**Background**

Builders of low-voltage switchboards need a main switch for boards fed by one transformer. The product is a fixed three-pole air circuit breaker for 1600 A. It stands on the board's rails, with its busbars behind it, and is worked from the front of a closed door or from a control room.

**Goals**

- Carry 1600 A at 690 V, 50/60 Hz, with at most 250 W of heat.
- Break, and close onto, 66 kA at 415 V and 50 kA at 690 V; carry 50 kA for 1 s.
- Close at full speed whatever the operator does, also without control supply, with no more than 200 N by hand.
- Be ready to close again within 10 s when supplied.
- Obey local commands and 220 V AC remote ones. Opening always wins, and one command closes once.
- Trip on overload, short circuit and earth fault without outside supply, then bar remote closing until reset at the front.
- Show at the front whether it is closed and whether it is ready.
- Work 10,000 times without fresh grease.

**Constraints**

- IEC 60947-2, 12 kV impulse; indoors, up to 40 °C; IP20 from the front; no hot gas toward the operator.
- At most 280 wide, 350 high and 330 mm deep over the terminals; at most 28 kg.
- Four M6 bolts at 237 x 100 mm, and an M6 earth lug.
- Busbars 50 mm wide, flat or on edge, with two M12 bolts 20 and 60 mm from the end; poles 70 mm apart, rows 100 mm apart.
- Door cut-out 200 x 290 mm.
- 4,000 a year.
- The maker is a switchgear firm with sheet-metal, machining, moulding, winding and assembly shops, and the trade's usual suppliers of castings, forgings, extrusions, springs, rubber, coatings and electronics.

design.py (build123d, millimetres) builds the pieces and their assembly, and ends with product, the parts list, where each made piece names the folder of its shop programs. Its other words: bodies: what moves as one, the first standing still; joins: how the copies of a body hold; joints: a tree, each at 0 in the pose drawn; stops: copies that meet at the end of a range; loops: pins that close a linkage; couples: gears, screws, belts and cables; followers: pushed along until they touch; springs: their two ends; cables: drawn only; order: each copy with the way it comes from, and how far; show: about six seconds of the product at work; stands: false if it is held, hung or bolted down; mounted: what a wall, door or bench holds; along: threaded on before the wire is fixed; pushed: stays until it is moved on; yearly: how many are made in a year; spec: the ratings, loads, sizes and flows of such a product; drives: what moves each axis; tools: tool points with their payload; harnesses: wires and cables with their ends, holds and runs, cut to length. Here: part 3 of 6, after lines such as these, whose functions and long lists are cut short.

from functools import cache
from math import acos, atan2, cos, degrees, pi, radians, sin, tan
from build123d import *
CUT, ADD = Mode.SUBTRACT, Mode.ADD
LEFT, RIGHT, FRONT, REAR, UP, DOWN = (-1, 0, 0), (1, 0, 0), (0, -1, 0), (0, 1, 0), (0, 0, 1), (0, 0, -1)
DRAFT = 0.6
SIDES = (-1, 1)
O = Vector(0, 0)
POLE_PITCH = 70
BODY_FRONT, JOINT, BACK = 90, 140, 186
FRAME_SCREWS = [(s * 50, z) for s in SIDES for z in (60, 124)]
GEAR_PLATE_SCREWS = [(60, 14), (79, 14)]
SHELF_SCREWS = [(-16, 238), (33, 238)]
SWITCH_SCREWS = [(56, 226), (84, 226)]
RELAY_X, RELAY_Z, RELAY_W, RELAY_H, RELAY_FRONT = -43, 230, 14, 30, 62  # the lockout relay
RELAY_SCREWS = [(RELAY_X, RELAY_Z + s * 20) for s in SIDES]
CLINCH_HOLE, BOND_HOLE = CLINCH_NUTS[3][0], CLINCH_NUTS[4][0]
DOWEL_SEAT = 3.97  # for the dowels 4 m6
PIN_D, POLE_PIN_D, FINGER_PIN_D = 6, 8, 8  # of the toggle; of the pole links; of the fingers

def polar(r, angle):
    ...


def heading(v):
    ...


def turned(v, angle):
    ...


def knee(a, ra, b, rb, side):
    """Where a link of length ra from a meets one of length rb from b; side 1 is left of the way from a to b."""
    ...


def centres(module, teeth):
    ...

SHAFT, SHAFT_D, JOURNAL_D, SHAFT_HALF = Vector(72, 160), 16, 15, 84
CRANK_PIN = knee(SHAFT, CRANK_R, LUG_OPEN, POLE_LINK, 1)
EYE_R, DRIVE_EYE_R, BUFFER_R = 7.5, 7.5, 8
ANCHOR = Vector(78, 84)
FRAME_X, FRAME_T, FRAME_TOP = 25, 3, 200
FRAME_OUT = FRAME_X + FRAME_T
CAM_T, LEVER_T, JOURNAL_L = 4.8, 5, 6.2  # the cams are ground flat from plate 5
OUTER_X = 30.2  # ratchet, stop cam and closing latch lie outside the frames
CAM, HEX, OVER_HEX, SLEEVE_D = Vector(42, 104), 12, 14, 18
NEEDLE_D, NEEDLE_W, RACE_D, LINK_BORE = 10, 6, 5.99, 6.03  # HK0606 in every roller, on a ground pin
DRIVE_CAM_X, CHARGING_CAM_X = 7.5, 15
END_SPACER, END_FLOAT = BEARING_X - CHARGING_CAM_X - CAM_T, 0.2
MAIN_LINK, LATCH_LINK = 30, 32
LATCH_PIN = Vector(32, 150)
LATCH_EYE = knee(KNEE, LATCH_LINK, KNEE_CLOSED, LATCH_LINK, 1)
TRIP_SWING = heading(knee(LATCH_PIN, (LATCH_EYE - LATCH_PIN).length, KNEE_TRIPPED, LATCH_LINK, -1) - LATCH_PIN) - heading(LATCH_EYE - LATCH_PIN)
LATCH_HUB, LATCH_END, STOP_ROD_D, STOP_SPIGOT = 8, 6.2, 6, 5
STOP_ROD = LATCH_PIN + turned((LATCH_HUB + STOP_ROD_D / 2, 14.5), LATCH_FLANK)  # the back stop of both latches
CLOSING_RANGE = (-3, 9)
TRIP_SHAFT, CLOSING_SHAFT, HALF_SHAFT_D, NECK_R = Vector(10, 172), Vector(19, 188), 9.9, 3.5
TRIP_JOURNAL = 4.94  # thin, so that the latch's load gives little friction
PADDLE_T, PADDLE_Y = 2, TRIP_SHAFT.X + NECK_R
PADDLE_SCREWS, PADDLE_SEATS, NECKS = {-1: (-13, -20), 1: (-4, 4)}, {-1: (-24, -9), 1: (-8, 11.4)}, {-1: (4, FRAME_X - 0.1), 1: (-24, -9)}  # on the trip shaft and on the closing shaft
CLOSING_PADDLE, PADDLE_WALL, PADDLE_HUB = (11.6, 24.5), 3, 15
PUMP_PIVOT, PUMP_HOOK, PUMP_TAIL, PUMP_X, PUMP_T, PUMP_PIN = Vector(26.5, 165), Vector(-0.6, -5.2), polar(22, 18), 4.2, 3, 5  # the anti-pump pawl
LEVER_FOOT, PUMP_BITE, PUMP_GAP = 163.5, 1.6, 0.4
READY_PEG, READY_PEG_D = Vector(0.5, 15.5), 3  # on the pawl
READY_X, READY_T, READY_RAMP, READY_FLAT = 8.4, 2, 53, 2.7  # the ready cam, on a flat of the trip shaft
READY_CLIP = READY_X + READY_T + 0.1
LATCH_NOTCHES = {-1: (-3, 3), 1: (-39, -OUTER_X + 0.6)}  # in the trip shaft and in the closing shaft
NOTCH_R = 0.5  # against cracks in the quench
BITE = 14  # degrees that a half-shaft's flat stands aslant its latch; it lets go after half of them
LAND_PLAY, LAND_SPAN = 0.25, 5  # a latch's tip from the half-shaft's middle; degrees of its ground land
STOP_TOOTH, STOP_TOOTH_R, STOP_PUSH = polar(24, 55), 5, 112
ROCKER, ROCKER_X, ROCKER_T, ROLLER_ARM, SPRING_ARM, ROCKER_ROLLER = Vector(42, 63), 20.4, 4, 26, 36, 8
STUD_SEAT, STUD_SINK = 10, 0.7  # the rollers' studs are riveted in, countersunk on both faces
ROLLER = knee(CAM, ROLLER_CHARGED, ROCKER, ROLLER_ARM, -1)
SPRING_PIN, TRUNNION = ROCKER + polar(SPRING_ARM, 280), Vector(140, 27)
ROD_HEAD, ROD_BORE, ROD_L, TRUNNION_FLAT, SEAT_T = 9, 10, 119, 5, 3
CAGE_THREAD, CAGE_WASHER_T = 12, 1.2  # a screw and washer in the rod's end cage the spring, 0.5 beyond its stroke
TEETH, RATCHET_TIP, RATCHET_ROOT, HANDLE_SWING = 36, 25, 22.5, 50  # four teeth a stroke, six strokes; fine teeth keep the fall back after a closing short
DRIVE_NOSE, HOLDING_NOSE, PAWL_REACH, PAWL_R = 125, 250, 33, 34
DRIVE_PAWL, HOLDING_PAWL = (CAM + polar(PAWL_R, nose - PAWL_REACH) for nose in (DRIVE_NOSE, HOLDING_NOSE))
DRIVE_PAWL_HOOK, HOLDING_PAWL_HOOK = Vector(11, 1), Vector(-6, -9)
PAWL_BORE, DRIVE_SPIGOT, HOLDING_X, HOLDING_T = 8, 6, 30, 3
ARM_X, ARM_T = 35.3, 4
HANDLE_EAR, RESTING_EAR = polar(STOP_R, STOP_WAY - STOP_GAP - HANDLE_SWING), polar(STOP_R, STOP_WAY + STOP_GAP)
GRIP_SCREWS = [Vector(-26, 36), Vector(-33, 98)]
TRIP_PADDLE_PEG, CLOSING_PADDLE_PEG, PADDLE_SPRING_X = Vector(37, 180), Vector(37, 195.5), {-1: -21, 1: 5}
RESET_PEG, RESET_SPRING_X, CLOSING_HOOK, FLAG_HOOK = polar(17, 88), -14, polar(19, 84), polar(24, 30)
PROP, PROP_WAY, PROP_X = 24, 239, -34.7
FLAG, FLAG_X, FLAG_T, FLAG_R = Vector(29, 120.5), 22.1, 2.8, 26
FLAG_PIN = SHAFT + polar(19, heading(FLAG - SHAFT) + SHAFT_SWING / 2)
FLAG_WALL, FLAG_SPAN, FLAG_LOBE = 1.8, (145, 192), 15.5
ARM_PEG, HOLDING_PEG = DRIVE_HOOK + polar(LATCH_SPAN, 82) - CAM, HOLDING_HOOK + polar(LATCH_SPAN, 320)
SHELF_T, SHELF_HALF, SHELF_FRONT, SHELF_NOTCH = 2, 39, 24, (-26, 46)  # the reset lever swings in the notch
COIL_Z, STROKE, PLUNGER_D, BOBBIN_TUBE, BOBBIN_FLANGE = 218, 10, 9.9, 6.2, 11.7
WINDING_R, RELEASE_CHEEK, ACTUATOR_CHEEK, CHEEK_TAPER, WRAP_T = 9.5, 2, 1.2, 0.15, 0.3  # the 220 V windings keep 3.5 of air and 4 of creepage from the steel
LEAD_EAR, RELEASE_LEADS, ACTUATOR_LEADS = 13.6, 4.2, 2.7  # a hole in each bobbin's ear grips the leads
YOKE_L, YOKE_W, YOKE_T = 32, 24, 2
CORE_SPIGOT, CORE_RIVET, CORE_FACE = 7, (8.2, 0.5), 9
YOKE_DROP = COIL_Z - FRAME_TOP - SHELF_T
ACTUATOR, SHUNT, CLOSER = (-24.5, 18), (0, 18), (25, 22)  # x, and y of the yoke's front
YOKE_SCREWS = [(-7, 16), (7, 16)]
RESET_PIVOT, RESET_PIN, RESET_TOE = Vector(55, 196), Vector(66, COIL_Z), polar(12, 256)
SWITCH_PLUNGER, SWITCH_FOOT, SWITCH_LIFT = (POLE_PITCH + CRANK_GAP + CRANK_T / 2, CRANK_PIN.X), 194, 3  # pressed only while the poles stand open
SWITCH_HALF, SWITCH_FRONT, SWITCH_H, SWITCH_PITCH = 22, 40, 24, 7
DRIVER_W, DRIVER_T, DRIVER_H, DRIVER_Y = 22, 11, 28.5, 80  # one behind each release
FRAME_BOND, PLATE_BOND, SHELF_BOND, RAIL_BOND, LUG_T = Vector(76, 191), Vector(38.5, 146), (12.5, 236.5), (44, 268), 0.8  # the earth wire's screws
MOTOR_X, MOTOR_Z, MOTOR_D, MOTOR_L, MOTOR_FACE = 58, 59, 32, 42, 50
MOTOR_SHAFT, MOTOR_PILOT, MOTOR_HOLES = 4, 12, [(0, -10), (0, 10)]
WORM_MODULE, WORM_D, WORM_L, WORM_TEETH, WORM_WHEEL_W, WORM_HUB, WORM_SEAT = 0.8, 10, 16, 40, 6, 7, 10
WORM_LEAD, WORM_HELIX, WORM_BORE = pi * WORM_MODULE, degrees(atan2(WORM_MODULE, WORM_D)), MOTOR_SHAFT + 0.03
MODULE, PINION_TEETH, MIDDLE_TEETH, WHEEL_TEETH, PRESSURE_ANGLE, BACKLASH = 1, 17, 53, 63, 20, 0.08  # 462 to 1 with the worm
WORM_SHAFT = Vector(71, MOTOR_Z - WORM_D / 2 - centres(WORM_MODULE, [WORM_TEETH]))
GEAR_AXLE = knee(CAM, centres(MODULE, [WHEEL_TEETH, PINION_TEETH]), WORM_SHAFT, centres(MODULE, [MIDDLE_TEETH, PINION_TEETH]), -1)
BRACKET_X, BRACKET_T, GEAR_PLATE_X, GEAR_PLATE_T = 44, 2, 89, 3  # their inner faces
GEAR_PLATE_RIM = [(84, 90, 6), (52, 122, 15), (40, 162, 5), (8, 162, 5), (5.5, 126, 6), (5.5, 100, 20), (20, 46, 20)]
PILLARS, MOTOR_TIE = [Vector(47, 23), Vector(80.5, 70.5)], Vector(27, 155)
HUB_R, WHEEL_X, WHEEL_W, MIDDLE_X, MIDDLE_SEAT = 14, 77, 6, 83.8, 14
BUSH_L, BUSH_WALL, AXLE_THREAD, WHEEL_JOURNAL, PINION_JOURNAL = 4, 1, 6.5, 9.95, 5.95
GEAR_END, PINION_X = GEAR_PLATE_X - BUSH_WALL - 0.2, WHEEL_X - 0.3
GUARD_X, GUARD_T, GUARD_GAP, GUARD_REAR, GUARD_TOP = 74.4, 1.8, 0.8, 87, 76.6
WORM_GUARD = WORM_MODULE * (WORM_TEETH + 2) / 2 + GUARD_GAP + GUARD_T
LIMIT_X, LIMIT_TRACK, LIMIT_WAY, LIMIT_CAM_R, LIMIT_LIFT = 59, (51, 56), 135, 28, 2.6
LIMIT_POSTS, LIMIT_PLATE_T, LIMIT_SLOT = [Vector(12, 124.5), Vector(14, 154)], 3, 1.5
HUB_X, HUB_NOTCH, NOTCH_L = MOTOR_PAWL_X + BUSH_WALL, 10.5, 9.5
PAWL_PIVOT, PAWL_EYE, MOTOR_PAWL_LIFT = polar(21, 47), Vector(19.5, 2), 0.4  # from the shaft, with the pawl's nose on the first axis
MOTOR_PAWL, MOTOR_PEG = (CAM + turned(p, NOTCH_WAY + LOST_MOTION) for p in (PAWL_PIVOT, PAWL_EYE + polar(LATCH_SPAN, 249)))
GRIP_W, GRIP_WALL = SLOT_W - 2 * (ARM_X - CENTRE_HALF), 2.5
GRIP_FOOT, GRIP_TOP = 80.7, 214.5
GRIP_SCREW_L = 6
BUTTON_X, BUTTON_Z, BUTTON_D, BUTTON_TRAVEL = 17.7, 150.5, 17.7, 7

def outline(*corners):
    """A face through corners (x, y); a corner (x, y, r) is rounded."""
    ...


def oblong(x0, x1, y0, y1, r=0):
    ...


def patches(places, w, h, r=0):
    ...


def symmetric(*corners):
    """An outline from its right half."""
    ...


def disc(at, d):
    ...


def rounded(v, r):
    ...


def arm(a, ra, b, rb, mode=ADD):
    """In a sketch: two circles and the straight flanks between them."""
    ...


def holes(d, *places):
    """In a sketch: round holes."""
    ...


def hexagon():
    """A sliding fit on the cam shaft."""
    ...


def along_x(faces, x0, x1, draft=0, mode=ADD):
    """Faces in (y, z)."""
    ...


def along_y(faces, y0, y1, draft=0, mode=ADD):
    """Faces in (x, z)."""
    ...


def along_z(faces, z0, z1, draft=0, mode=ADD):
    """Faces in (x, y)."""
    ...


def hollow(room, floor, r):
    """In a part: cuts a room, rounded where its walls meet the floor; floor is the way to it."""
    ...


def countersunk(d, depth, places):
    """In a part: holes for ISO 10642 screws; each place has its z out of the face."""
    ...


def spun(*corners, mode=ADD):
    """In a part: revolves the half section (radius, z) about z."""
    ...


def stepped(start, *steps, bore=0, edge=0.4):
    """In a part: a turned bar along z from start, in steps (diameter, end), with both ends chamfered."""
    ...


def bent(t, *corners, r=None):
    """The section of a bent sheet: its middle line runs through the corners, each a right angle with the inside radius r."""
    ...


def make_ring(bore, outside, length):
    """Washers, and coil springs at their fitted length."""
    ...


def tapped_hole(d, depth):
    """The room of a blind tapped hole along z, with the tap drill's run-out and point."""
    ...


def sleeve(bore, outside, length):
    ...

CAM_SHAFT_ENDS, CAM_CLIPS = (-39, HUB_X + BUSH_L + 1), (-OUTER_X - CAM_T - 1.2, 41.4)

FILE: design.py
def make_flag_cam():
    with BuildPart() as cam:
        with BuildSketch():
            arm(O, 9.3, (3 - FLAG_LOBE, 0), 3)
            add(hexagon(), mode=CUT)
        extrude(amount=END_SPACER - 0.6)
        along_z(disc(O, SLEEVE_D) - hexagon(), 0, END_SPACER)  # only its hub meets the bearing
    return cam.part


def make_ratchet():
    """Five notches are left uncut: there the handle's pawl idles once the spring is charged."""
    pitch = 360 / TEETH
    last = DRIVE_NOSE + HANDLE_SWING + 2
    faces = [last + k * pitch for k in range(TEETH - 5)]
    teeth = [p for f in faces for p in (polar(RATCHET_TIP, f - pitch + 2), polar(RATCHET_ROOT, f - 1.5), polar(RATCHET_ROOT, f), polar(RATCHET_TIP, f))]
    with BuildPart() as ratchet:
        with BuildSketch():
            with BuildLine():
                Polyline(*teeth)
                RadiusArc(teeth[0], teeth[-1], RATCHET_TIP)
            make_face()
            add(hexagon(), mode=CUT)
        extrude(amount=CAM_T)
    return ratchet.part


def pawl(nose, hook, thick):
    on = lambda r, back: polar(r, nose - back) - polar(PAWL_R, nose - PAWL_REACH)
    with BuildPart() as part:
        with BuildSketch():
            add(outline(on(RATCHET_ROOT, 0.2), on(RATCHET_ROOT, 1.5), rounded(on(26.5, 11), 5), on(29, PAWL_REACH), on(39, PAWL_REACH - 3), rounded(on(30, 0.2), 4)))
            arm(O, 7, hook, 2.5)
            holes(PAWL_BORE, O)
            holes(2, hook)
        extrude(amount=thick)
    return part.part


def make_drive_pawl():
    return pawl(DRIVE_NOSE, DRIVE_PAWL_HOOK, LEVER_T)


def make_holding_pawl():
    return pawl(HOLDING_NOSE, HOLDING_PAWL_HOOK, HOLDING_T)


# ======== Closing spring
def rocker_blank():
    with BuildPart() as plate:
        with BuildSketch():
            arm(O, 10, ROLLER - ROCKER, 8.5)
            arm(O, 10, SPRING_PIN - ROCKER, 9)
            holes(10, O)
            holes(STUD_SEAT, ROLLER - ROCKER)
            holes(8, SPRING_PIN - ROCKER)
        extrude(amount=ROCKER_T)
    return plate.part


def make_rocker_plate():
    with BuildPart() as plate:
        add(rocker_blank())
        chamfer(plate.edges().filter_by(GeomType.CIRCLE).sort_by_distance(ROLLER - ROCKER + Vector(0, 0, ROCKER_T / 2))[:2], STUD_SINK)
    return plate.part


def make_spring_pin():
    with BuildPart() as pin:
        stepped(-ROCKER_X - ROCKER_T, (8.04, -ROCKER_X), (ROD_BORE - 0.1, ROCKER_X), (8.04, ROCKER_X + ROCKER_T))
    return pin.part


def make_spring_rod():
    with BuildPart() as rod:
        stepped(-ROD_HEAD, (2 * ROD_HEAD, ROD_HEAD), (ROD_BORE - 0.1, ROD_L), edge=1)
        along_x(disc(O, ROD_BORE), -10, 10, mode=CUT)
        add(Pos(0, 0, ROD_L) * Rot(X=180) * tapped_hole(5, CAGE_THREAD), mode=CUT)
    return rod.part


def make_spring_seat():
    with BuildPart() as seat:
        stepped(0, (30, SEAT_T), (20, SEAT_T + 7), bore=ROD_BORE, edge=0.6)
    return seat.part


def make_trunnion():
    with BuildPart() as trunnion:
        stepped(-FRAME_OUT, (11.9, -FRAME_X + 0.1), (20, FRAME_X - 0.1), (11.9, FRAME_OUT))
        along_z(oblong(-11, -TRUNNION_FLAT, -11, 11), -16, 16, mode=CUT)
        along_z(oblong(TRUNNION_FLAT, 11, -11, 11), -9, 9, mode=CUT)  # for the cage's washer
        along_x(disc(O, ROD_BORE), -11, 11, mode=CUT)
    return trunnion.part


# ======== Toggle and latches
def link(length, thick, *ties):
    with BuildPart() as part:
        with BuildSketch():
            arm(O, 6, (length, 0), 6)
            holes(LINK_BORE, O, (length, 0))
            for tie in ties:
                holes(DOWEL_SEAT, (tie, 0))
        extrude(amount=thick)
    return part.part


def make_main_link():
    return link(MAIN_LINK, 4)


def make_latch_link():
    return link(LATCH_LINK, 3, LATCH_LINK / 2)


def latch_land(shaft):
    """The tip that bears on a half-shaft, and the other end of its land."""
    rim = (shaft - LATCH_PIN).length - LAND_PLAY
    tip = knee(O, rim, shaft - LATCH_PIN, HALF_SHAFT_D / 2, -1)
    return tip, polar(rim, heading(tip) - LAND_SPAN)


def latch_tail(shaft, trail, root):
    """In a sketch: the tail, with a rim that keeps the half-shaft turned until the latch is home again."""
    tip, heel = latch_land(shaft)
    end = polar(heel.length, heading(tip) - trail)
    with BuildSketch() as tail:
        with BuildLine():
            Polyline(end, polar(root, heading(end) - 70), polar(root, heading(tip) + 70), tip * 0.75, tip, heel)
            RadiusArc(heel, end, heel.length)
        make_face()
    add(tail.sketch)


def make_trip_latch():
    with BuildPart() as latch:
        with BuildSketch():
            arm(O, LATCH_HUB, LATCH_EYE - LATCH_PIN, LATCH_END)
            latch_tail(TRIP_SHAFT, TRIP_SWING - 4, 7.5)
            arm(O, 5, RESET_PEG, 4)
            holes(8, O)
            holes(PIN_D, LATCH_EYE - LATCH_PIN)
            holes(3, RESET_PEG)
        extrude(amount=4)
    return latch.part


def make_closing_latch():
    touch = CAM + STOP_TOOTH + polar(STOP_TOOTH_R, STOP_PUSH) - LATCH_PIN
    back = SHAFT + polar(PROP + 5.1, PROP_WAY) - LATCH_PIN
    face = polar(1, STOP_PUSH - 90)
    home, out = (turned(STOP_ROD - LATCH_PIN, -swing) for swing in CLOSING_RANGE)  # the stop rod, at both ends of the latch's swing
    with BuildPart() as latch:
        with BuildSketch():
            Circle(8)
            add(outline(polar(7.5, -110), rounded(touch + Vector(-5, 7), 3), rounded(touch - face * 2, 0.8), rounded(touch + face * 8.5, 0.8), back + polar(2, PROP_WAY + 90), back - polar(3, PROP_WAY + 90), polar(7.5, -10)))
            latch_tail(CLOSING_SHAFT, 11, 7.5)
            arm(O, 6, CLOSING_HOOK, 2.5)
            arm(O, 7, (home + out) / 2, 8)
            holes(round((out - home).length + STOP_SPIGOT, 1), (home + out) / 2)
            holes(8, O)
            holes(2, CLOSING_HOOK)
        extrude(amount=LEVER_T)
    return latch.part


def half_shaft_flats(at, hand):
    """In a part: a half-shaft is cut to its middle where the latch passes; a flat takes its paddle or lever, and those of the other shaft rest on its neck."""
    notch = along_y(oblong(-8, 0, *LATCH_NOTCHES[hand], NOTCH_R), -8, 8, mode=Mode.PRIVATE)
    add(Rot(Z=heading(at - LATCH_PIN) - BITE) * notch, mode=CUT)
    along_z(oblong(-hand * NECK_R, -hand * 8, -8, 8), *PADDLE_SEATS[hand], mode=CUT)
    along_x([disc((0, x), 3) for x in PADDLE_SCREWS[hand]], -6, 6, mode=CUT)


def ready_flat(play):
    """What the ready cam's flat takes off the trip shaft's neck."""
    return Rot(Z=heading(TRIP_SHAFT - LATCH_PIN) - BITE) * oblong(-8, -READY_FLAT - play, -8, 8)


def make_trip_shaft():
    start, end = NECKS[-1]
    with BuildPart() as shaft:
        stepped(-FRAME_OUT, (TRIP_JOURNAL, -end), (HALF_SHAFT_D, start), (2 * NECK_R, READY_CLIP), (6, READY_CLIP + 0.8), (2 * NECK_R, end), (TRIP_JOURNAL, FRAME_OUT), edge=0.3)
        half_shaft_flats(TRIP_SHAFT, -1)
        along_z(ready_flat(0), READY_X, end, mode=CUT)
    return shaft.part


def make_closing_shaft():
    start, end = NECKS[1]
    with BuildPart() as shaft:
        stepped(-OUTER_X - LEVER_T - 1, (HALF_SHAFT_D, -FRAME_OUT - 1.2), (8, -FRAME_OUT - 0.1), (HALF_SHAFT_D, start), (2 * NECK_R, end), (HALF_SHAFT_D, FRAME_OUT + 0.1), (13, FRAME_OUT + 1.6))
        half_shaft_flats(CLOSING_SHAFT, 1)
    return shaft.part


def make_ready_cam():
    """Whatever turns the trip shaft unhooks the anti-pump pawl. The ramp lies along the way that the pawl's peg takes with the closing paddle,
    so it works whichever command comes first; below it is a dwell."""
    touch = PUMP_PIVOT + READY_PEG - TRIP_SHAFT + polar(READY_PEG_D / 2 + 0.3, READY_RAMP - 90)
    tip, dwell = touch + polar(4.5, READY_RAMP), touch - polar(3.3, READY_RAMP)
    with BuildPart() as cam:
        with BuildSketch():
            add(outline((0, 3), (17.1, 0.7, 1.2), rounded(dwell, 1.5), rounded(tip, 0.5), rounded(tip + polar(3.5, READY_RAMP - 90), 1.5), (20.6, 2.5, 3), (18.6, -2.7, 4), (0, -4.5)))
            Circle(6)
            add(disc(O, 2 * NECK_R + 0.1) - ready_flat(0.05), mode=CUT)
        extrude(amount=READY_T)
    return cam.part


def paddle(hand, shaft, hook, *corners):
    """A plate in (x, z), screwed to a half-shaft."""
    with BuildPart() as part:
        with BuildSketch(Plane.XZ):
            add(outline(*[(hand * c[0], *c[1:]) for c in corners]))
            holes(3.4, *[(x, shaft.Y) for x in PADDLE_SCREWS[hand]])
            holes(2, (PADDLE_SPRING_X[hand], hook.Y))
        extrude(amount=-PADDLE_T)
    return part.part


def make_trip_paddle():
    """The button pushes its foot, the shunt release and the actuator its head."""
    return paddle(-1, TRIP_SHAFT, TRIP_PADDLE_PEG, (23.7, BUTTON_Z - 6, 2), (9.3, BUTTON_Z - 6, 2), (9.3, COIL_Z - 9, 3), (-3.5, COIL_Z - 5, 2), (-3.5, COIL_Z + 1, 2), (29, COIL_Z + 1, 2), (29, COIL_Z - 7, 2), (23.7, COIL_Z - 12, 2))


def make_closing_lever():
    """The anti-pump pawl hooks round its foot; its right edge keeps the closing paddle in place."""
    top, waist, right = CLOSING_PADDLE_PEG.Y + 3.2, CLOSING_SHAFT.Y - 4.5, CLOSING_PADDLE[0] - 0.4
    return paddle(1, CLOSING_SHAFT, CLOSING_PADDLE_PEG, (7.9, LEVER_FOOT, 0.5), (7.9, waist - 3, 2), (right, waist, 2), (right, top, 2), (0, top, 2), (-7.7, CLOSING_SHAFT.Y + 4, 2), (-7.7, waist, 2), (0, waist, 2), (PUMP_X, waist - 6, 2), (PUMP_X, LEVER_FOOT, 0.5))


def make_closing_paddle():
    """Turns freely on the closing half-shaft and carries the anti-pump pawl. The button pushes its foot, the closing release its head."""
    (left, right), back, foot = CLOSING_PADDLE, PADDLE_Y + PADDLE_WALL, BUTTON_Z - 4.5
    with BuildPart() as part:
        along_x(oblong(PADDLE_Y, back, foot, COIL_Z + 4, 0.6), left, CLOSER[0] + 4, DRAFT)
        along_x(oblong(0, 2 * back, 0, FRAME_TOP + 4), right, CLOSER[0] + 4, mode=CUT)  # its head reaches over the frame
        along_x(disc(CLOSING_SHAFT, PADDLE_HUB), left, right, DRAFT)
        with BuildSketch(mode=Mode.PRIVATE) as web:
            arm(CLOSING_SHAFT, 5.4, PUMP_PIVOT, 4.5)
            add(outline((back - 1, foot + 6), PUMP_PIVOT + polar(4.4, -45), CLOSING_SHAFT, (back - 1, CLOSING_SHAFT.Y)))
        along_x(web.sketch, left, left + PADDLE_WALL)
        along_x(disc(PUMP_PIVOT, 6.8), left, PUMP_X + PUMP_T + 0.1, DRAFT)
        along_x(disc(PUMP_PIVOT, PUMP_PIN), left, PUMP_X - 1.6)
        along_x(disc(PUMP_PIVOT, 3), left + PADDLE_WALL, READY_X, 1, CUT)
        along_x(disc(CLOSING_SHAFT, HALF_SHAFT_D + 0.15), left, right, -DRAFT, CUT)
    return part.part


def make_anti_pump_pawl():
    """Couples the closing paddle to its half-shaft only while the breaker is ready to close. The crank unhooks it by its tail while the poles are closed,
    the ready cam by its peg while a command to open stands or the trip latch is not home. Unhooked, its nose passes under the closing lever,
    and it hooks in again only when the paddle has been let go: one firing of the spring for each command."""
    face, floor = PADDLE_Y - PUMP_GAP - PUMP_PIVOT.X, LEVER_FOOT - 0.15 - PUMP_PIVOT.Y
    with BuildPart() as part:
        with BuildSketch():
            add(outline((0, floor - 2.5), (face, floor), (face, floor + PUMP_BITE), (face - 7.5, floor + PUMP_BITE, 1), (face - 7.5, floor - 1.5, 1), (face, floor - 3.5, 2), (0, floor - 6)))
            Circle(5)
            arm(O, 3, PUMP_TAIL, 2.5)
            arm(O, 3.5, PUMP_HOOK, 2.5)
            arm(O, 3.5, READY_PEG, 2.5)
            holes(PUMP_PIN + 0.2, O)
            holes(2, PUMP_HOOK)
        extrude(amount=PUMP_T)
        along_z(disc(READY_PEG, READY_PEG_D), PUMP_T, READY_CLIP - PUMP_X, DRAFT)
    return part.part


def make_reset_lever():
    """Draws the trip actuator's plunger back onto its magnet as the poles open."""
    pin = RESET_PIN - RESET_PIVOT
    with BuildPart() as lever:
        with BuildSketch():
            arm(O, 5.5, RESET_TOE, 3.5)
            arm(O, 5.5, pin * 1.1, 3.5)
            arm(pin * 0.82, PEG_STEM / 2 + 0.1, pin * 1.4, PEG_STEM / 2 + 0.1, CUT)
            holes(PIN_D + 0.1, O)
        extrude(amount=LEVER_T)
    return lever.part


# ======== Flags
def flag(hand):
    """A drum with two fields behind the window. The left one follows the pole shaft's pin, the right one the flag cam."""
    with BuildPart() as part:
        with BuildSketch(mode=Mode.PRIVATE) as face:
            Circle(FLAG_R)
            holes(2 * (FLAG_R - FLAG_WALL), O)
            add(outline(O, *[polar(2 * FLAG_R, angle) for angle in FLAG_SPAN]), mode=Mode.INTERSECT)
        with BuildSketch():
            add(face.sketch)
            add(outline(polar(FLAG_R - 1, 156), polar(FLAG_R - 1, 182), polar(4.5, 260), polar(4.5, 80)))
            if hand < 0:
                pin = FLAG_PIN - FLAG
                arm(O, 5, pin * 0.95, 4.6)
                arm(pin * 0.92, 2.1, pin * 1.2, 2.1, CUT)  # a fork: it slides off the pin with the mechanism
            else:
                foot = CAM - FLAG - Vector(FLAG_LOBE, 0)
                arm(O, 5, FLAG_HOOK, 2.5)
                add(oblong(foot.X - 5, foot.X, -6, 0, 1.2))
                holes(2, FLAG_HOOK)
            holes(5.1, O)
        extrude(amount=hand * FLAG_T, dir=(0, 0, 1))
        if hand > 0:  # its foot passes between the charging cam and the cam shaft's bearing
            along_z(oblong(foot.X - 5, foot.X, foot.Y - 3, 0, 1.2) - disc(O, 9), 0, CHARGING_CAM_X + CAM_T + 0.4 - FLAG_X)
        along_z(face.sketch, 0, hand * (BUTTON_X - BUTTON_D / 2 - 0.8 - FLAG_X), 1)
        along_z(face.sketch, hand * FLAG_T, hand * (BUTTON_X + BUTTON_D / 2 + 0.8 - FLAG_X), 1)
    return part.part


def make_position_flag():
    return flag(-1)


def make_charge_flag():
    return flag(1)


# ======== Handle: its sketches are about the cam shaft's axis
def make_handle_arm():
    with BuildPart() as handle:
        with BuildSketch():
            arm(O, 19.5, GRIP_SCREWS[0], 10)
            arm(GRIP_SCREWS[0], 10, GRIP_SCREWS[1], 6)
            arm(O, 12, HANDLE_EAR, 4.5)
            arm(O, 12, RESTING_EAR, 4.5)
            arm(O, 12, ARM_PEG, 4)
            add(outline(O, RESTING_EAR, ARM_PEG * 0.75, polar(44, 115), GRIP_SCREWS[0]))
            holes(SLEEVE_D, O)
            holes(DRIVE_SPIGOT, DRIVE_PAWL - CAM)
            holes(4, *GRIP_SCREWS, HANDLE_EAR)
            holes(3, ARM_PEG)
        extrude(amount=ARM_T)
    return handle.part


def handle_stop(start, *head):
    with BuildPart() as post:
        stepped(start, *head, (6.95, FRAME_T), (11, ARM_X - 0.3 - FRAME_X), (6, ARM_X + ARM_T - FRAME_X), edge=0.2)
    return post.part


def make_handle_stop():
    """Riveted into the right frame; its collar keeps it upright when the handle is pulled hard against it."""
    return handle_stop(-0.8, (8.6, 0))


def grip_room(wall):
    """The grip's outline, less its rim at the front and the top."""
    front, low, high, back = wall - CAM.X, GRIP_FOOT - CAM.Y + wall, GRIP_TOP - CAM.Y - wall, 9 * wall
    heel = [(wall / 2 - 16, low, 16 - wall), (2 * wall - 2, low, 1), (2 * wall - 2, -14, 1)]
    return outline((front, high, 5 - wall), (front, 8, 45), *heel, (back - 14, -6, 4), (back - 14, 10, 4), (back - 8, 24, 8), (back - 24, high, 3))


def make_handle_grip():
    width = GRIP_W
    with BuildPart() as grip:
        along_z(grip_room(0), 0, width, 1)
        fillet(grip.faces().sort_by(Axis.Z)[-1].edges(), 0.7)
        hollow(along_z(grip_room(GRIP_WALL), 0, width - GRIP_WALL, 1, Mode.PRIVATE), UP, 0.7)
        along_z([disc(p, 12) for p in GRIP_SCREWS], width - GRIP_WALL, ARM_T, 1)
        along_z([disc(p, 4.4) for p in GRIP_SCREWS], ARM_T, GRIP_SCREW_L, mode=CUT)
        along_z([disc(p, 8.2) for p in GRIP_SCREWS], width, GRIP_SCREW_L, 2, CUT)
    return grip.part


# ======== Releases: z runs along the coil from the yoke's front to the rear
def make_shelf():
    z, top = FRAME_TOP + SHELF_T / 2, SHELF_SCREWS[0][1] + 7
    with BuildPart() as shelf:
        along_x(bent(SHELF_T, (SHELF_FRONT, z), (BODY_FRONT - SHELF_T / 2, z), (BODY_FRONT - SHELF_T / 2, top)), -SHELF_HALF, SHELF_HALF)
        notch = [(SHELF_NOTCH[0], BODY_FRONT), (*SHELF_NOTCH, 2), (-SHELF_HALF, SHELF_NOTCH[1], 2)]
        along_z(outline((-SHELF_HALF, SHELF_FRONT, 2), (SHELF_HALF, SHELF_FRONT, 2), (SHELF_HALF, BODY_FRONT), *notch), FRAME_TOP, top, mode=Mode.INTERSECT)
        along_z([disc(p, 3.4) for p in yoke_screws() + driver_screws()], FRAME_TOP, FRAME_TOP + SHELF_T, mode=CUT)
        along_y([disc(p, 4.5) for p in SHELF_SCREWS] + [disc(SHELF_BOND, BOND_HOLE)], BODY_FRONT, BODY_FRONT - SHELF_T, mode=CUT)
    return shelf.part


def yoke_screws():
    return [(x + a, y + b) for x, y in (SHUNT, CLOSER, ACTUATOR) for a, b in YOKE_SCREWS]


def driver_screws():
    return [(x + a, DRIVER_Y) for x, _ in (SHUNT, CLOSER) for a, _ in YOKE_SCREWS]


def make_yoke():
    floor, middle = -YOKE_DROP + YOKE_T / 2, YOKE_T / 2
    with BuildPart() as yoke:
        along_x(bent(YOKE_T, (11, middle), (floor, middle), (floor, YOKE_L - middle), (11, YOKE_L - middle), r=1.5), -YOKE_W / 2, YOKE_W / 2)
        fillet(yoke.edges().filter_by(Axis.Z).group_by(Axis.Y)[-1], 3)
        along_z(disc(O, CORE_SPIGOT), 0, YOKE_T, mode=CUT)
        along_z(disc(O, 10), YOKE_L - YOKE_T, YOKE_L, mode=CUT)  # the plunger passes here
        along_y([disc(p, CLINCH_HOLE) for p in YOKE_SCREWS], -YOKE_DROP, -YOKE_DROP + YOKE_T, mode=CUT)
    return yoke.part


def bobbin(end, cheek, leads):
    first, last = YOKE_T + cheek, end - cheek
    with BuildPart() as part:
        flanges = [(BOBBIN_TUBE, YOKE_T), (BOBBIN_FLANGE, YOKE_T + CHEEK_TAPER), (BOBBIN_FLANGE, first - CHEEK_TAPER), (BOBBIN_TUBE, first, 0.4),
                   (BOBBIN_TUBE, last, 0.4), (BOBBIN_FLANGE, last + CHEEK_TAPER), (BOBBIN_FLANGE, end - CHEEK_TAPER), (BOBBIN_TUBE, end)]
        spun((PLUNGER_D / 2 + 0.1, YOKE_T), *flanges, (PLUNGER_D / 2 + 0.35, end))
        with BuildSketch(Plane.XY.offset(last)):
            add(symmetric((5, WINDING_R), (4, LEAD_EAR + leads / 2 + 2, 3)))
        extrude(amount=cheek)
        along_z(disc((0, LEAD_EAR), leads), last, end, mode=CUT)
    return part.part

def winding(end, cheek):
    first, last = YOKE_T + cheek, end - cheek
    with BuildPart() as part:
        spun((BOBBIN_TUBE, first, 0.4), (WINDING_R, first), (WINDING_R, last), (BOBBIN_TUBE, last, 0.4))
    return part.part


def wrap(end, cheek):
    """Tape round a winding; the joints between its fine wire and its leads lie under it."""
    with BuildPart() as part:
        along_z(disc(O, 2 * (WINDING_R + WRAP_T)) - disc(O, 2 * WINDING_R), YOKE_T + cheek, end - cheek)
    return part.part


CORE_END, MAGNET_AT, POLE_FACE, FIRING_SEAT = YOKE_L - YOKE_T, YOKE_L - YOKE_T - 3, 14, 7  # of the trip actuator
PLUNGER_TIP, PLUNGER_HEAD, ROD_SEAT, ROD_GRIP = -2.2, YOKE_L + 17, 2.97, 8
PEG_AT, PEG_D, PEG_STEM = RESET_PIN.X - ACTUATOR[1], 6, 2.5  # the reset peg, on the actuator's rod
ROD_CLIPS, PEG_WASHER, LOCK_NUT = (CORE_END + STROKE, PEG_AT - PEG_D / 2 - 0.6), PEG_AT + PEG_D / 2, 64.5


def make_release_bobbin():
    return bobbin(YOKE_L - YOKE_T, RELEASE_CHEEK, RELEASE_LEADS)


def make_release_winding():
    return winding(YOKE_L - YOKE_T, RELEASE_CHEEK)


def release_core(start, *head):
    with BuildPart() as core:
        stepped(start, *head, (CORE_SPIGOT - 0.05, YOKE_T), (PLUNGER_D, CORE_FACE), bore=3.2, edge=0.2)
    return core.part


def make_release_core():
    """Its shoulder takes the plunger's blow, and its riveted end the magnet's pull."""
    return release_core(-CORE_RIVET[1], (CORE_RIVET[0], 0))


def make_release_plunger():
    with BuildPart() as plunger:
        face = CORE_FACE + STROKE
        stepped(face, (PLUNGER_D, PLUNGER_HEAD), (14, PLUNGER_HEAD + 1.5), edge=0.3)
        spun((0, face), (ROD_SEAT / 2, face), (ROD_SEAT / 2, face + ROD_GRIP + 1.5), (0, face + ROD_GRIP + 2), mode=CUT)
    return plunger.part


def make_release_rod():
    """Of brass, so that it takes no flux past the air gap."""
    with BuildPart() as rod:
        stepped(PLUNGER_TIP, (3, -CORE_RIVET[1] - 0.7), (2.3, -CORE_RIVET[1]), (3, CORE_FACE + STROKE + ROD_GRIP), edge=0.3)
    return rod.part


def make_actuator_bobbin():
    return bobbin(MAGNET_AT - 2, ACTUATOR_CHEEK, ACTUATOR_LEADS)


def make_actuator_winding():
    return winding(MAGNET_AT - 2, ACTUATOR_CHEEK)


def make_actuator_core():
    """Its flange gathers the magnet's flux; its neck passes the magnet and houses the firing spring."""
    end = CORE_END
    with BuildPart() as core:
        spun((2.75, POLE_FACE), (4.95, POLE_FACE), (4.95, MAGNET_AT - 2), (9, MAGNET_AT - 2), (9, MAGNET_AT), (3.75, MAGNET_AT), (3.75, end), (1.6, end), (1.6, end - 2), (2.75, end - 2))
    return core.part


def make_actuator_magnet():
    return make_ring(8, 18, 3)


def make_actuator_plunger():
    with BuildPart() as plunger:
        stepped(PLUNGER_TIP + 1.5, (PLUNGER_D, POLE_FACE), bore=ROD_SEAT, edge=0.3)
        along_z(disc(O, 5.5), FIRING_SEAT, POLE_FACE, mode=CUT)  # takes a long firing spring, which keeps its force over the stroke
    return plunger.part


def make_actuator_rod():
    with BuildPart() as rod:
        stepped(PLUNGER_TIP, *[step for clip in ROD_CLIPS for step in ((3, clip), (2.3, clip + 0.7))], (3, LOCK_NUT + 4.7), edge=0.3)
    return rod.part


def make_reset_peg():
    """Its stem lies in the reset lever's fork. It draws the rod home through a spring, which takes up the poles' overswing."""
    with BuildPart() as peg:
        stepped(-2.9, (PEG_D, 2.9), (PEG_STEM, 7), edge=0.3)
        along_x(disc(O, 3.1), -PEG_D / 2, PEG_D / 2, mode=CUT)
    return peg.part


# ======== Charging gear: motor, worm, two spur stages and a pawl; z runs along each shaft
def gear(module, teeth):
    """The outline of involute teeth, the first on the x axis."""
    pitch = module * teeth / 2
    base, root, tip = pitch * cos(radians(PRESSURE_ANGLE)), pitch - 1.25 * module, pitch + module
    involute = lambda r: tan(acos(base / r)) - acos(base / r) if r > base else 0
    half = lambda r: degrees((pi * module / 2 - BACKLASH) / (2 * pitch) + involute(pitch) - involute(r))
    foot = root + 0.4 * module
    toe = half(foot) + degrees(0.35 * module / root)
    with BuildLine(mode=Mode.PRIVATE) as tooth:
        for s in SIDES:
            flank = ThreePointArc(*[polar(r, s * half(r)) for r in (tip, pitch, foot)])
            TangentArc(flank @ 1, polar(root, s * toe), tangent=flank % 1)
        RadiusArc(polar(tip, half(tip)), polar(tip, -half(tip)), tip)
        Line(polar(root, toe), polar(root, 360 / teeth - toe))
    rim = Face(Wire([edge.rotate(Axis.Z, 360 * k / teeth) for k in range(teeth) for edge in tooth.edges()]))
    return rim if rim.normal_at().Z > 0 else -rim


def toothed(blank, teeth):
    """A turned blank with spur teeth cut across its largest diameter."""
    ends = blank.bounding_box()
    with BuildPart() as part:
        along_z(gear(MODULE, teeth), ends.min.Z, ends.max.Z)
        add(blank, mode=Mode.INTERSECT)
    return part.part


def over_teeth(teeth, spare):
    return MODULE * (teeth + 2) + spare


def motor_wheel_blank(spare=0):
    with BuildPart() as blank:
        stepped(HUB_X, (2 * HUB_R, WHEEL_X), (over_teeth(WHEEL_TEETH, spare), WHEEL_X + WHEEL_W), (18, GEAR_END), (WHEEL_JOURNAL, GEAR_PLATE_X + GEAR_PLATE_T), edge=0.3)
        along_z(disc(O, 12), HUB_X, CAM_SHAFT_ENDS[1] + 0.5, mode=CUT)
        along_z(disc(O, 11.8), HUB_X, CAM_SHAFT_ENDS[1] + 1, mode=CUT)
    return blank.part


def make_motor_wheel():
    """Runs on the cam shaft's end and in the gear plate. The one notch in its hub drives the motor pawl."""
    with BuildPart() as wheel:
        add(toothed(motor_wheel_blank(0.1), WHEEL_TEETH))
        along_x(oblong(0, 2 * HUB_R, HUB_X - NOTCH_L, HUB_X + NOTCH_L, 4), HUB_NOTCH, HUB_R, mode=CUT)
    return wheel.part


def make_motor_pawl():
    """Past the peak the spring takes it ahead of the notch, so that the motor runs out without load."""
    nose = [(HUB_NOTCH, 0), (HUB_R + 2, 0), tuple(PAWL_EYE)[:2], tuple(PAWL_PIVOT)[:2], (HUB_NOTCH + 2.5, PAWL_PIVOT.Y - 2)]
    with BuildPart() as part:
        with BuildSketch():
            add(outline(*[Vector(c) - PAWL_PIVOT for c in nose]))
            arm(O, 5.5, PAWL_EYE - PAWL_PIVOT, 2.5)
            holes(PIN_D, O)
            holes(2, PAWL_EYE - PAWL_PIVOT)
        extrude(amount=LEVER_T)
    return part.part


def middle_pinion_blank(spare=0):
    with BuildPart() as blank:
        stepped(PINION_X, (over_teeth(PINION_TEETH, spare), MIDDLE_X), (MIDDLE_SEAT + 0.05, GEAR_END), bore=8, edge=0.3)
    return blank.part


def make_middle_pinion():
    return toothed(middle_pinion_blank(0.1), PINION_TEETH)


def middle_wheel_blank(spare=0):
    return make_ring(MIDDLE_SEAT, over_teeth(MIDDLE_TEETH, spare), GEAR_END - MIDDLE_X)


def make_middle_wheel():
    return toothed(middle_wheel_blank(0.1), MIDDLE_TEETH)


WORM_SHOULDER, WORM_PIN = WORM_WHEEL_W / 2 + WORM_HUB, (WORM_WHEEL_W + WORM_HUB) / 2  # from the worm wheel's middle


def pinion_shaft_blank(spare=0):
    with BuildPart() as blank:
        stepped(BRACKET_X + BUSH_WALL - BUSH_L, (PINION_JOURNAL, BRACKET_X + BUSH_WALL + 0.2), (WORM_SEAT - 0.04, MOTOR_X + WORM_SHOULDER), (12, MIDDLE_X - 0.4),
                (over_teeth(PINION_TEETH, spare), GEAR_END), (PINION_JOURNAL, GEAR_PLATE_X + GEAR_PLATE_T), edge=0.3)
    return blank.part


def make_pinion_shaft():
    with BuildPart() as shaft:
        add(toothed(pinion_shaft_blank(0.1), PINION_TEETH))
        along_x(disc((0, MOTOR_X + WORM_PIN), 3), -WORM_SEAT, WORM_SEAT, mode=CUT)
    return shaft.part


def worm_wheel_blank(spare=0):
    with BuildPart() as blank:
        stepped(-WORM_WHEEL_W / 2, (WORM_MODULE * (WORM_TEETH + 2) + spare, WORM_WHEEL_W / 2), (16, WORM_SHOULDER), bore=WORM_SEAT, edge=0.3)
    return blank.part


def make_worm_wheel():
    twist = degrees(WORM_WHEEL_W * tan(radians(WORM_HELIX)) / centres(WORM_MODULE, [WORM_TEETH]))
    with BuildPart() as wheel:
        add(Solid.extrude_linear_with_rotation(Pos(0, 0, -WORM_WHEEL_W / 2) * Rot(Z=-twist / 2) * gear(WORM_MODULE, WORM_TEETH), (0, 0, -WORM_WHEEL_W / 2), (0, 0, WORM_WHEEL_W), twist))
        along_z(disc(O, 20), 0, WORM_SHOULDER)
        add(worm_wheel_blank(0.1), mode=Mode.INTERSECT)
        along_x(disc((0, WORM_PIN), 3), -WORM_SEAT, WORM_SEAT, mode=CUT)
    return wheel.part


def worm_blank():
    with BuildPart() as blank:
        stepped(-WORM_L / 2, (WORM_D + 2 * WORM_MODULE, WORM_L / 2), bore=WORM_BORE, edge=0.5)
    return blank.part


def worm_gap(r):
    """The width of the worm's groove at a radius."""
    return WORM_LEAD / 2 + BACKLASH + (2 * r - WORM_D) * tan(radians(PRESSURE_ANGLE))


def make_worm():
    root, rim, turns = WORM_D / 2 - 1.25 * WORM_MODULE, WORM_D / 2 + 1.1 * WORM_MODULE, int(WORM_L / 2 / WORM_LEAD) + 1
    section = outline(*[(r, s * worm_gap(r) / 2) for r, s in ((root, -1), (rim, -1), (rim, 1), (root, 1))])
    groove = sweep(Plane.XZ * section, Edge.make_helix(WORM_LEAD, WORM_LEAD, WORM_D / 2), is_frenet=True)
    with BuildPart() as worm:
        add(worm_blank())
        for k in range(-turns, turns):
            add(Pos(0, 0, k * WORM_LEAD) * groove, mode=CUT)
    return worm.part


def make_gear_axle():
    with BuildPart() as axle:  # a screw draws its flange against the gear plate
        stepped(PINION_X - 2, (7.94, PINION_X - 0.9), (6, PINION_X - 0.1), (7.94, GEAR_END + 0.1), (16, GEAR_PLATE_X), edge=0.3)
        add(Pos(0, 0, GEAR_PLATE_X) * Rot(X=180) * tapped_hole(4, AXLE_THREAD), mode=CUT)
    return axle.part


def make_limit_spacer():
    return sleeve(OVER_HEX, SLEEVE_D, LIMIT_TRACK[0] - CAM_CLIPS[1] - 1.2)


def make_limit_cam():
    """Carries the motor pawl. It holds the limit switch shut until the spring pulls the cam shaft over the peak; then the roller drops onto a flat, which lifts it again gently."""
    floor = LIMIT_CAM_R - LIMIT_LIFT
    with BuildPart() as cam:
        with BuildSketch():
            Circle(LIMIT_CAM_R)
            add([hexagon(), Rot(Z=LIMIT_WAY - 90) * outline((-4.7, floor, 3), (LIMIT_CAM_R, floor), (LIMIT_CAM_R, floor + 3.5), (-14.7, floor + 3.5))], mode=CUT)
            holes(5, MOTOR_PAWL - CAM)
            holes(3, MOTOR_PEG - CAM)
        extrude(amount=LIMIT_TRACK[1] - LIMIT_TRACK[0])
    return cam.part


def make_limit_plate():
    """Carries the limit switch. It turns on one post and is clamped in a slot on the other, which sets the switching point."""
    slot, pivot = LIMIT_POSTS
    with BuildPart() as plate:
        with BuildSketch():
            arm(slot, 6, LIMIT_SCREWS[1], 4.5)
            for screw in LIMIT_SCREWS:
                arm(pivot, 5, screw, 4.5)
            with Locations(slot):
                SlotCenterToCenter(2 * LIMIT_SLOT, 3.2, heading(slot - pivot) + 90, mode=CUT)
            holes(3.2, pivot)
            holes(3, *LIMIT_SCREWS)
        extrude(amount=LIMIT_PLATE_T)
    return plate.part


def make_gear_plate():
    """Carries the whole gear. Its foot is screwed to the body, and its middle to the mechanism's anchor rod."""
    middle, outside, rear = GEAR_PLATE_X + GEAR_PLATE_T / 2, GEAR_PLATE_X + GEAR_PLATE_T, BODY_FRONT - 2 * GEAR_PLATE_T
    low, high = GEAR_PLATE_SCREWS[0][1] - 5.5, GEAR_PLATE_SCREWS[0][1] + 8
    with BuildPart() as plate:
        back = [(rear, low), (rear, high + 1), (GUARD_REAR, high + 4, 3), (GUARD_REAR, GUARD_TOP + 2, 6)]
        along_x(outline((PILLARS[0].X - 3, low, 8), *back, *GEAR_PLATE_RIM), GEAR_PLATE_X, outside)
        along_z(bent(GEAR_PLATE_T, (middle, rear - 4), (middle, BODY_FRONT - GEAR_PLATE_T / 2), (GEAR_PLATE_SCREWS[0][0] - 7, BODY_FRONT - GEAR_PLATE_T / 2)), low, high)
        fillet(plate.edges().filter_by(Axis.Y).group_by(Axis.X)[0], 3)
        along_y([disc(p, 4.5) for p in GEAR_PLATE_SCREWS], BODY_FRONT - GEAR_PLATE_T, BODY_FRONT, mode=CUT)
        along_x([disc(CAM, 12), disc(WORM_SHAFT, 8), disc(PLATE_BOND, 4), *patches([(MOTOR_TIE.X + s * 4, MOTOR_TIE.Y) for s in SIDES], 3, 5, 1)], GEAR_PLATE_X, outside, mode=CUT)
        for d, places in ((4, [GEAR_AXLE, ANCHOR, *PILLARS]), (3, LIMIT_POSTS)):
            countersunk(d, GEAR_PLATE_T, [side(outside, p) for p in places])
    return plate.part


def make_motor_bracket():
    x, y, half = BRACKET_X - BRACKET_T / 2, MOTOR_FACE + BRACKET_T / 2, MOTOR_D / 2 - 1.5
    front, rear, toe, head = MOTOR_FACE + 2 * BRACKET_T, GUARD_REAR - 1, PILLARS[0] - Vector(6, 6), FRAME_SCREWS[0][1]
    with BuildPart() as bracket:
        with BuildSketch(Plane.YZ.offset(BRACKET_X)):
            notch = [(rear, head - 7, 3), (rear - 6, head - 7, 2), (rear - 6, head + 6, 2), (rear, head + 6, 3)]  # passes a frame screw's head
            add(outline((front, GUARD_TOP, 1), (front, WORM_SHAFT.Y, 3), (toe.X, toe.Y + 10, 5), rounded(toe, 5), (rear, toe.Y, 12), *notch, (rear, GUARD_TOP, 3)))
            holes(8, WORM_SHAFT)
            holes(4.2, *PILLARS)
        extrude(amount=-BRACKET_T)
        along_z(bent(BRACKET_T, (x, front + 4), (x, y), (MOTOR_X + half, y)), MOTOR_Z - half, MOTOR_Z + half)
        fillet(bracket.edges().filter_by(Axis.Y).group_by(Axis.X)[-1], 8)
        along_y([disc((MOTOR_X, MOTOR_Z), MOTOR_PILOT + 0.1), *[disc((MOTOR_X + a, MOTOR_Z + b), 3.4) for a, b in MOTOR_HOLES]], MOTOR_FACE, MOTOR_FACE + BRACKET_T, mode=CUT)
    return bracket.part


def guard_pan(wall):
    """Round the spur gears, or with a wall the room for them."""
    over = lambda teeth: over_teeth(teeth, 2 * (GUARD_GAP + GUARD_T)) / 2 - wall
    with BuildSketch() as pan:
        arm(CAM, over(WHEEL_TEETH), GEAR_AXLE, over(MIDDLE_TEETH))
        arm(GEAR_AXLE, over(MIDDLE_TEETH), WORM_SHAFT, WORM_GUARD - wall)
        add(outline(WORM_SHAFT, (BODY_FRONT, WORM_SHAFT.Y), (BODY_FRONT, CAM.Y), CAM))
        add(oblong(0, GUARD_REAR - wall, 0, CAM.Y + 2 * wall), mode=Mode.INTERSECT)
    return pan.face()


def make_gear_guard():
    """Keeps fingers and wires out of the meshes, and the grease in. It sits on the pillars, between the gear plate and the motor's bracket."""
    low, front = WORM_SHAFT.Y - WORM_GUARD, WORM_SHAFT.X - WORM_GUARD
    with BuildPart() as guard:
        along_x(guard_pan(0), GUARD_X, GEAR_PLATE_X, DRAFT)
        hollow(along_x(guard_pan(GUARD_T - 0.1), GEAR_PLATE_X, GUARD_X + GUARD_T, DRAFT, Mode.PRIVATE), LEFT, 0.5)
        along_x(outline(CAM + Vector(4, 5), (72, GUARD_TOP, 4), (BODY_FRONT, GUARD_TOP), (BODY_FRONT, CAM.Y + 5)), GUARD_X, GEAR_PLATE_X, -DRAFT, CUT)  # the opening spring passes here
        with BuildSketch(Plane.YZ.offset(GUARD_X)):
            arm(PILLARS[0], 6.5, WORM_SHAFT, 14)
        extrude(amount=GUARD_T, taper=DRAFT)
        with BuildSketch(mode=Mode.PRIVATE) as trough:  # under the worm wheel and over the worm
            add(disc(WORM_SHAFT, 2 * WORM_GUARD))
            holes(2 * (WORM_GUARD - GUARD_T), WORM_SHAFT)
            add(outline((front, low), (GUARD_REAR - 3, low), (GUARD_REAR - 3, MOTOR_Z - MOTOR_D / 2), (front, MOTOR_Z - MOTOR_D / 2)), mode=Mode.INTERSECT)
            add(oblong(front, GUARD_REAR, GUARD_TOP - GUARD_T, GUARD_TOP))
        along_x(trough.sketch, GUARD_X, BRACKET_X, DRAFT)
        openings = [(CAM, 2 * HUB_R + 1.5), (GEAR_AXLE, 13.5), (WORM_SHAFT, over_teeth(PINION_TEETH, 1)), *[(p, 8.2) for p in PILLARS]]
        along_x([disc(*opening) for opening in openings], GUARD_X, GEAR_PLATE_X, -DRAFT, CUT)
    return guard.part


# ======== Bought units
def make_motor_case():
    """z runs along the shaft from the mounting face."""
    with BuildPart() as case:
        spun((0, -MOTOR_L - 2.5), (MOTOR_PILOT / 2, -MOTOR_L - 2.5, 0.8), (MOTOR_PILOT / 2, -MOTOR_L), (MOTOR_D / 2, -MOTOR_L, 1), (MOTOR_D / 2, 0, 1), (MOTOR_PILOT / 2, 0), (MOTOR_PILOT / 2, 2.5), (0, 2.5))
        along_z(disc(O, MOTOR_SHAFT + 0.06), 2.5, -MOTOR_L, mode=CUT)
        along_z([disc(p, 3) for p in MOTOR_HOLES], 0, -5, mode=CUT)
    return case.part


def make_motor_shaft():
    with BuildPart() as shaft:
        stepped(0.1 - MOTOR_L, (MOTOR_SHAFT, WORM_SHAFT.X + WORM_L / 2 - MOTOR_FACE), edge=0.3)
    return shaft.part


MICROSWITCH_L = 27.8  # body length
MICROSWITCH_H = 15.9  # body height
MICROSWITCH_T = 10.3  # body thickness
MICROSWITCH_HOLE = 3.1  # mounting holes
MICROSWITCH_HX = 22.2  # holes' distance along the body
MICROSWITCH_HY = 10.3  # holes' distance across the body
MICROSWITCH_PLUNGER = 6.3  # plunger's place along the body, from its middle
MICROSWITCH_FREE = 10.75  # plunger's top above the body's middle, free
MICROSWITCH_HINGE, MICROSWITCH_TILT = Vector(-11.5, 8.2), 6.89  # lever's hinge, and its slope when free
MICROSWITCH_LEVER, MICROSWITCH_ROLLER = Vector(25, 3.6), 4.8  # roller's axis on the lever, and its diameter


def make_microswitch_body():
    """Its leads are potted in: nothing live lies bare behind the handle's slot."""
    mid = MICROSWITCH_T / 2
    with BuildPart() as body:
        with Locations((0, 0, mid)):
            Box(MICROSWITCH_L, MICROSWITCH_H, MICROSWITCH_T)
        fillet(body.edges().filter_by(Axis.Z), 1)
        with Locations(*[MICROSWITCH_HINGE + Vector(0, 0, z) for z in (1.2, MICROSWITCH_T - 1.2)]):
            Box(3, 2, 2.4)  # ears that hold the lever's pin
        along_z(disc(MICROSWITCH_HINGE, 1.6), 1, MICROSWITCH_T - 1, mode=CUT)
        with Locations(*[(s * MICROSWITCH_HX / 2, -s * MICROSWITCH_HY / 2, mid) for s in (-1, 1)]):
            Cylinder(MICROSWITCH_HOLE / 2, MICROSWITCH_T, mode=Mode.SUBTRACT)
        with Locations((0, 0, MICROSWITCH_T)):
            Box(14, 8, 0.5, mode=Mode.SUBTRACT)  # the sunk field for the ratings
        with Locations(Location((MICROSWITCH_PLUNGER, MICROSWITCH_H / 2, mid), (90, 0, 0))):
            Cylinder(2, 12, mode=Mode.SUBTRACT)
    return body.part


def make_microswitch_lever():
    mid, length = MICROSWITCH_T / 2, MICROSWITCH_LEVER.X
    with BuildPart() as lever:
        with Locations(Location(MICROSWITCH_HINGE + Vector(0, 0, mid), (0, 0, MICROSWITCH_TILT))):
            Cylinder(0.7, MICROSWITCH_T - 2.2)  # the pin that it swings on
            with Locations((length / 2, 0.65, 0)):
                Box(length, 0.5, 4.4)
            with Locations(*[(length, 2.1, s * 1.95) for s in SIDES]):
                Box(3, 3.4, 0.5)  # cheeks
            with Locations(MICROSWITCH_LEVER):
                Cylinder(MICROSWITCH_ROLLER / 2, 3.2)  # the roller, which turns on its rivet
                Cylinder(0.8, 5)
        with Locations(Location((MICROSWITCH_PLUNGER, MICROSWITCH_FREE + 0.1, mid), (90, 0, 0))):
            Cylinder(1.5, 4, align=(Align.CENTER, Align.CENTER, Align.MIN))  # the plunger, which goes down with the lever
    return lever.part


def on_switch(u, w):
    """A point of the limit switch in the side view; its roller stands on the limit cam's flat, and trails the lever's hinge."""
    roller = MICROSWITCH_HINGE + turned(MICROSWITCH_LEVER, MICROSWITCH_TILT)
    return CAM + turned((LIMIT_CAM_R - LIMIT_LIFT + MICROSWITCH_ROLLER / 2 + roller.Y - w, u - roller.X), LIMIT_WAY)


LIMIT_SCREWS = [on_switch(s * MICROSWITCH_HX / 2, -s * MICROSWITCH_HY / 2) for s in SIDES]


def make_lockout_relay():
    """Every protection trip sets it, and so breaks the closing release's circuit until the trip unit's reset key is pressed."""
    with BuildPart() as relay:
        along_y(patches([(RELAY_X, RELAY_Z)], RELAY_W, RELAY_H, 1), BODY_FRONT, RELAY_FRONT)
        fillet(relay.edges().group_by(Axis.Y)[0], 0.6)
        along_y(patches([(RELAY_X, RELAY_Z)], RELAY_W, RELAY_H + 19, 3), BODY_FRONT, BODY_FRONT - 2)
        along_y([disc(p, 4.5) for p in RELAY_SCREWS], BODY_FRONT, BODY_FRONT - 2, mode=CUT)
    return relay.part


def make_switch_case():
    with BuildPart() as case:
        along_z(oblong(POLE_PITCH - SWITCH_HALF, POLE_PITCH + SWITCH_HALF, SWITCH_FRONT, BODY_FRONT - 1, 2), SWITCH_FOOT, SWITCH_FOOT + SWITCH_H)
        along_y(oblong(POLE_PITCH - SWITCH_HALF + 2.5, POLE_PITCH + SWITCH_HALF - 2.5, SWITCH_FOOT + 2, SWITCH_SCREWS[0][1] + 6, 2), BODY_FRONT - 3, BODY_FRONT)
        along_y([disc(p, 4.5) for p in SWITCH_SCREWS], BODY_FRONT - 3, BODY_FRONT, mode=CUT)
        along_z(patches([(POLE_PITCH + k * SWITCH_PITCH, SWITCH_FRONT) for k in range(-2, 3)], 0.6, 2), SWITCH_FOOT, SWITCH_FOOT + SWITCH_H, mode=CUT)
        along_z(disc(SWITCH_PLUNGER, 7.2), SWITCH_FOOT, SWITCH_FOOT + 12, mode=CUT)
    return case.part


def make_switch_plunger():
    with BuildPart() as plunger:
        along_z(disc(SWITCH_PLUNGER, 7), CRANK_PIN.Y + EYE_R, SWITCH_FOOT + 10)
        fillet(plunger.edges().sort_by(Axis.Z)[0], 2)
    return plunger.part


def make_coil_driver():
    with BuildPart() as driver:
        along_z(patches([(0, 0)], DRIVER_W, DRIVER_T, 1.5), 0, DRIVER_H)
        fillet(driver.edges().group_by(Axis.Z)[-1], 0.6)
        along_z([disc((x, 0), 3) for x, _ in YOKE_SCREWS], 0, 6, mode=CUT)
    return driver.part
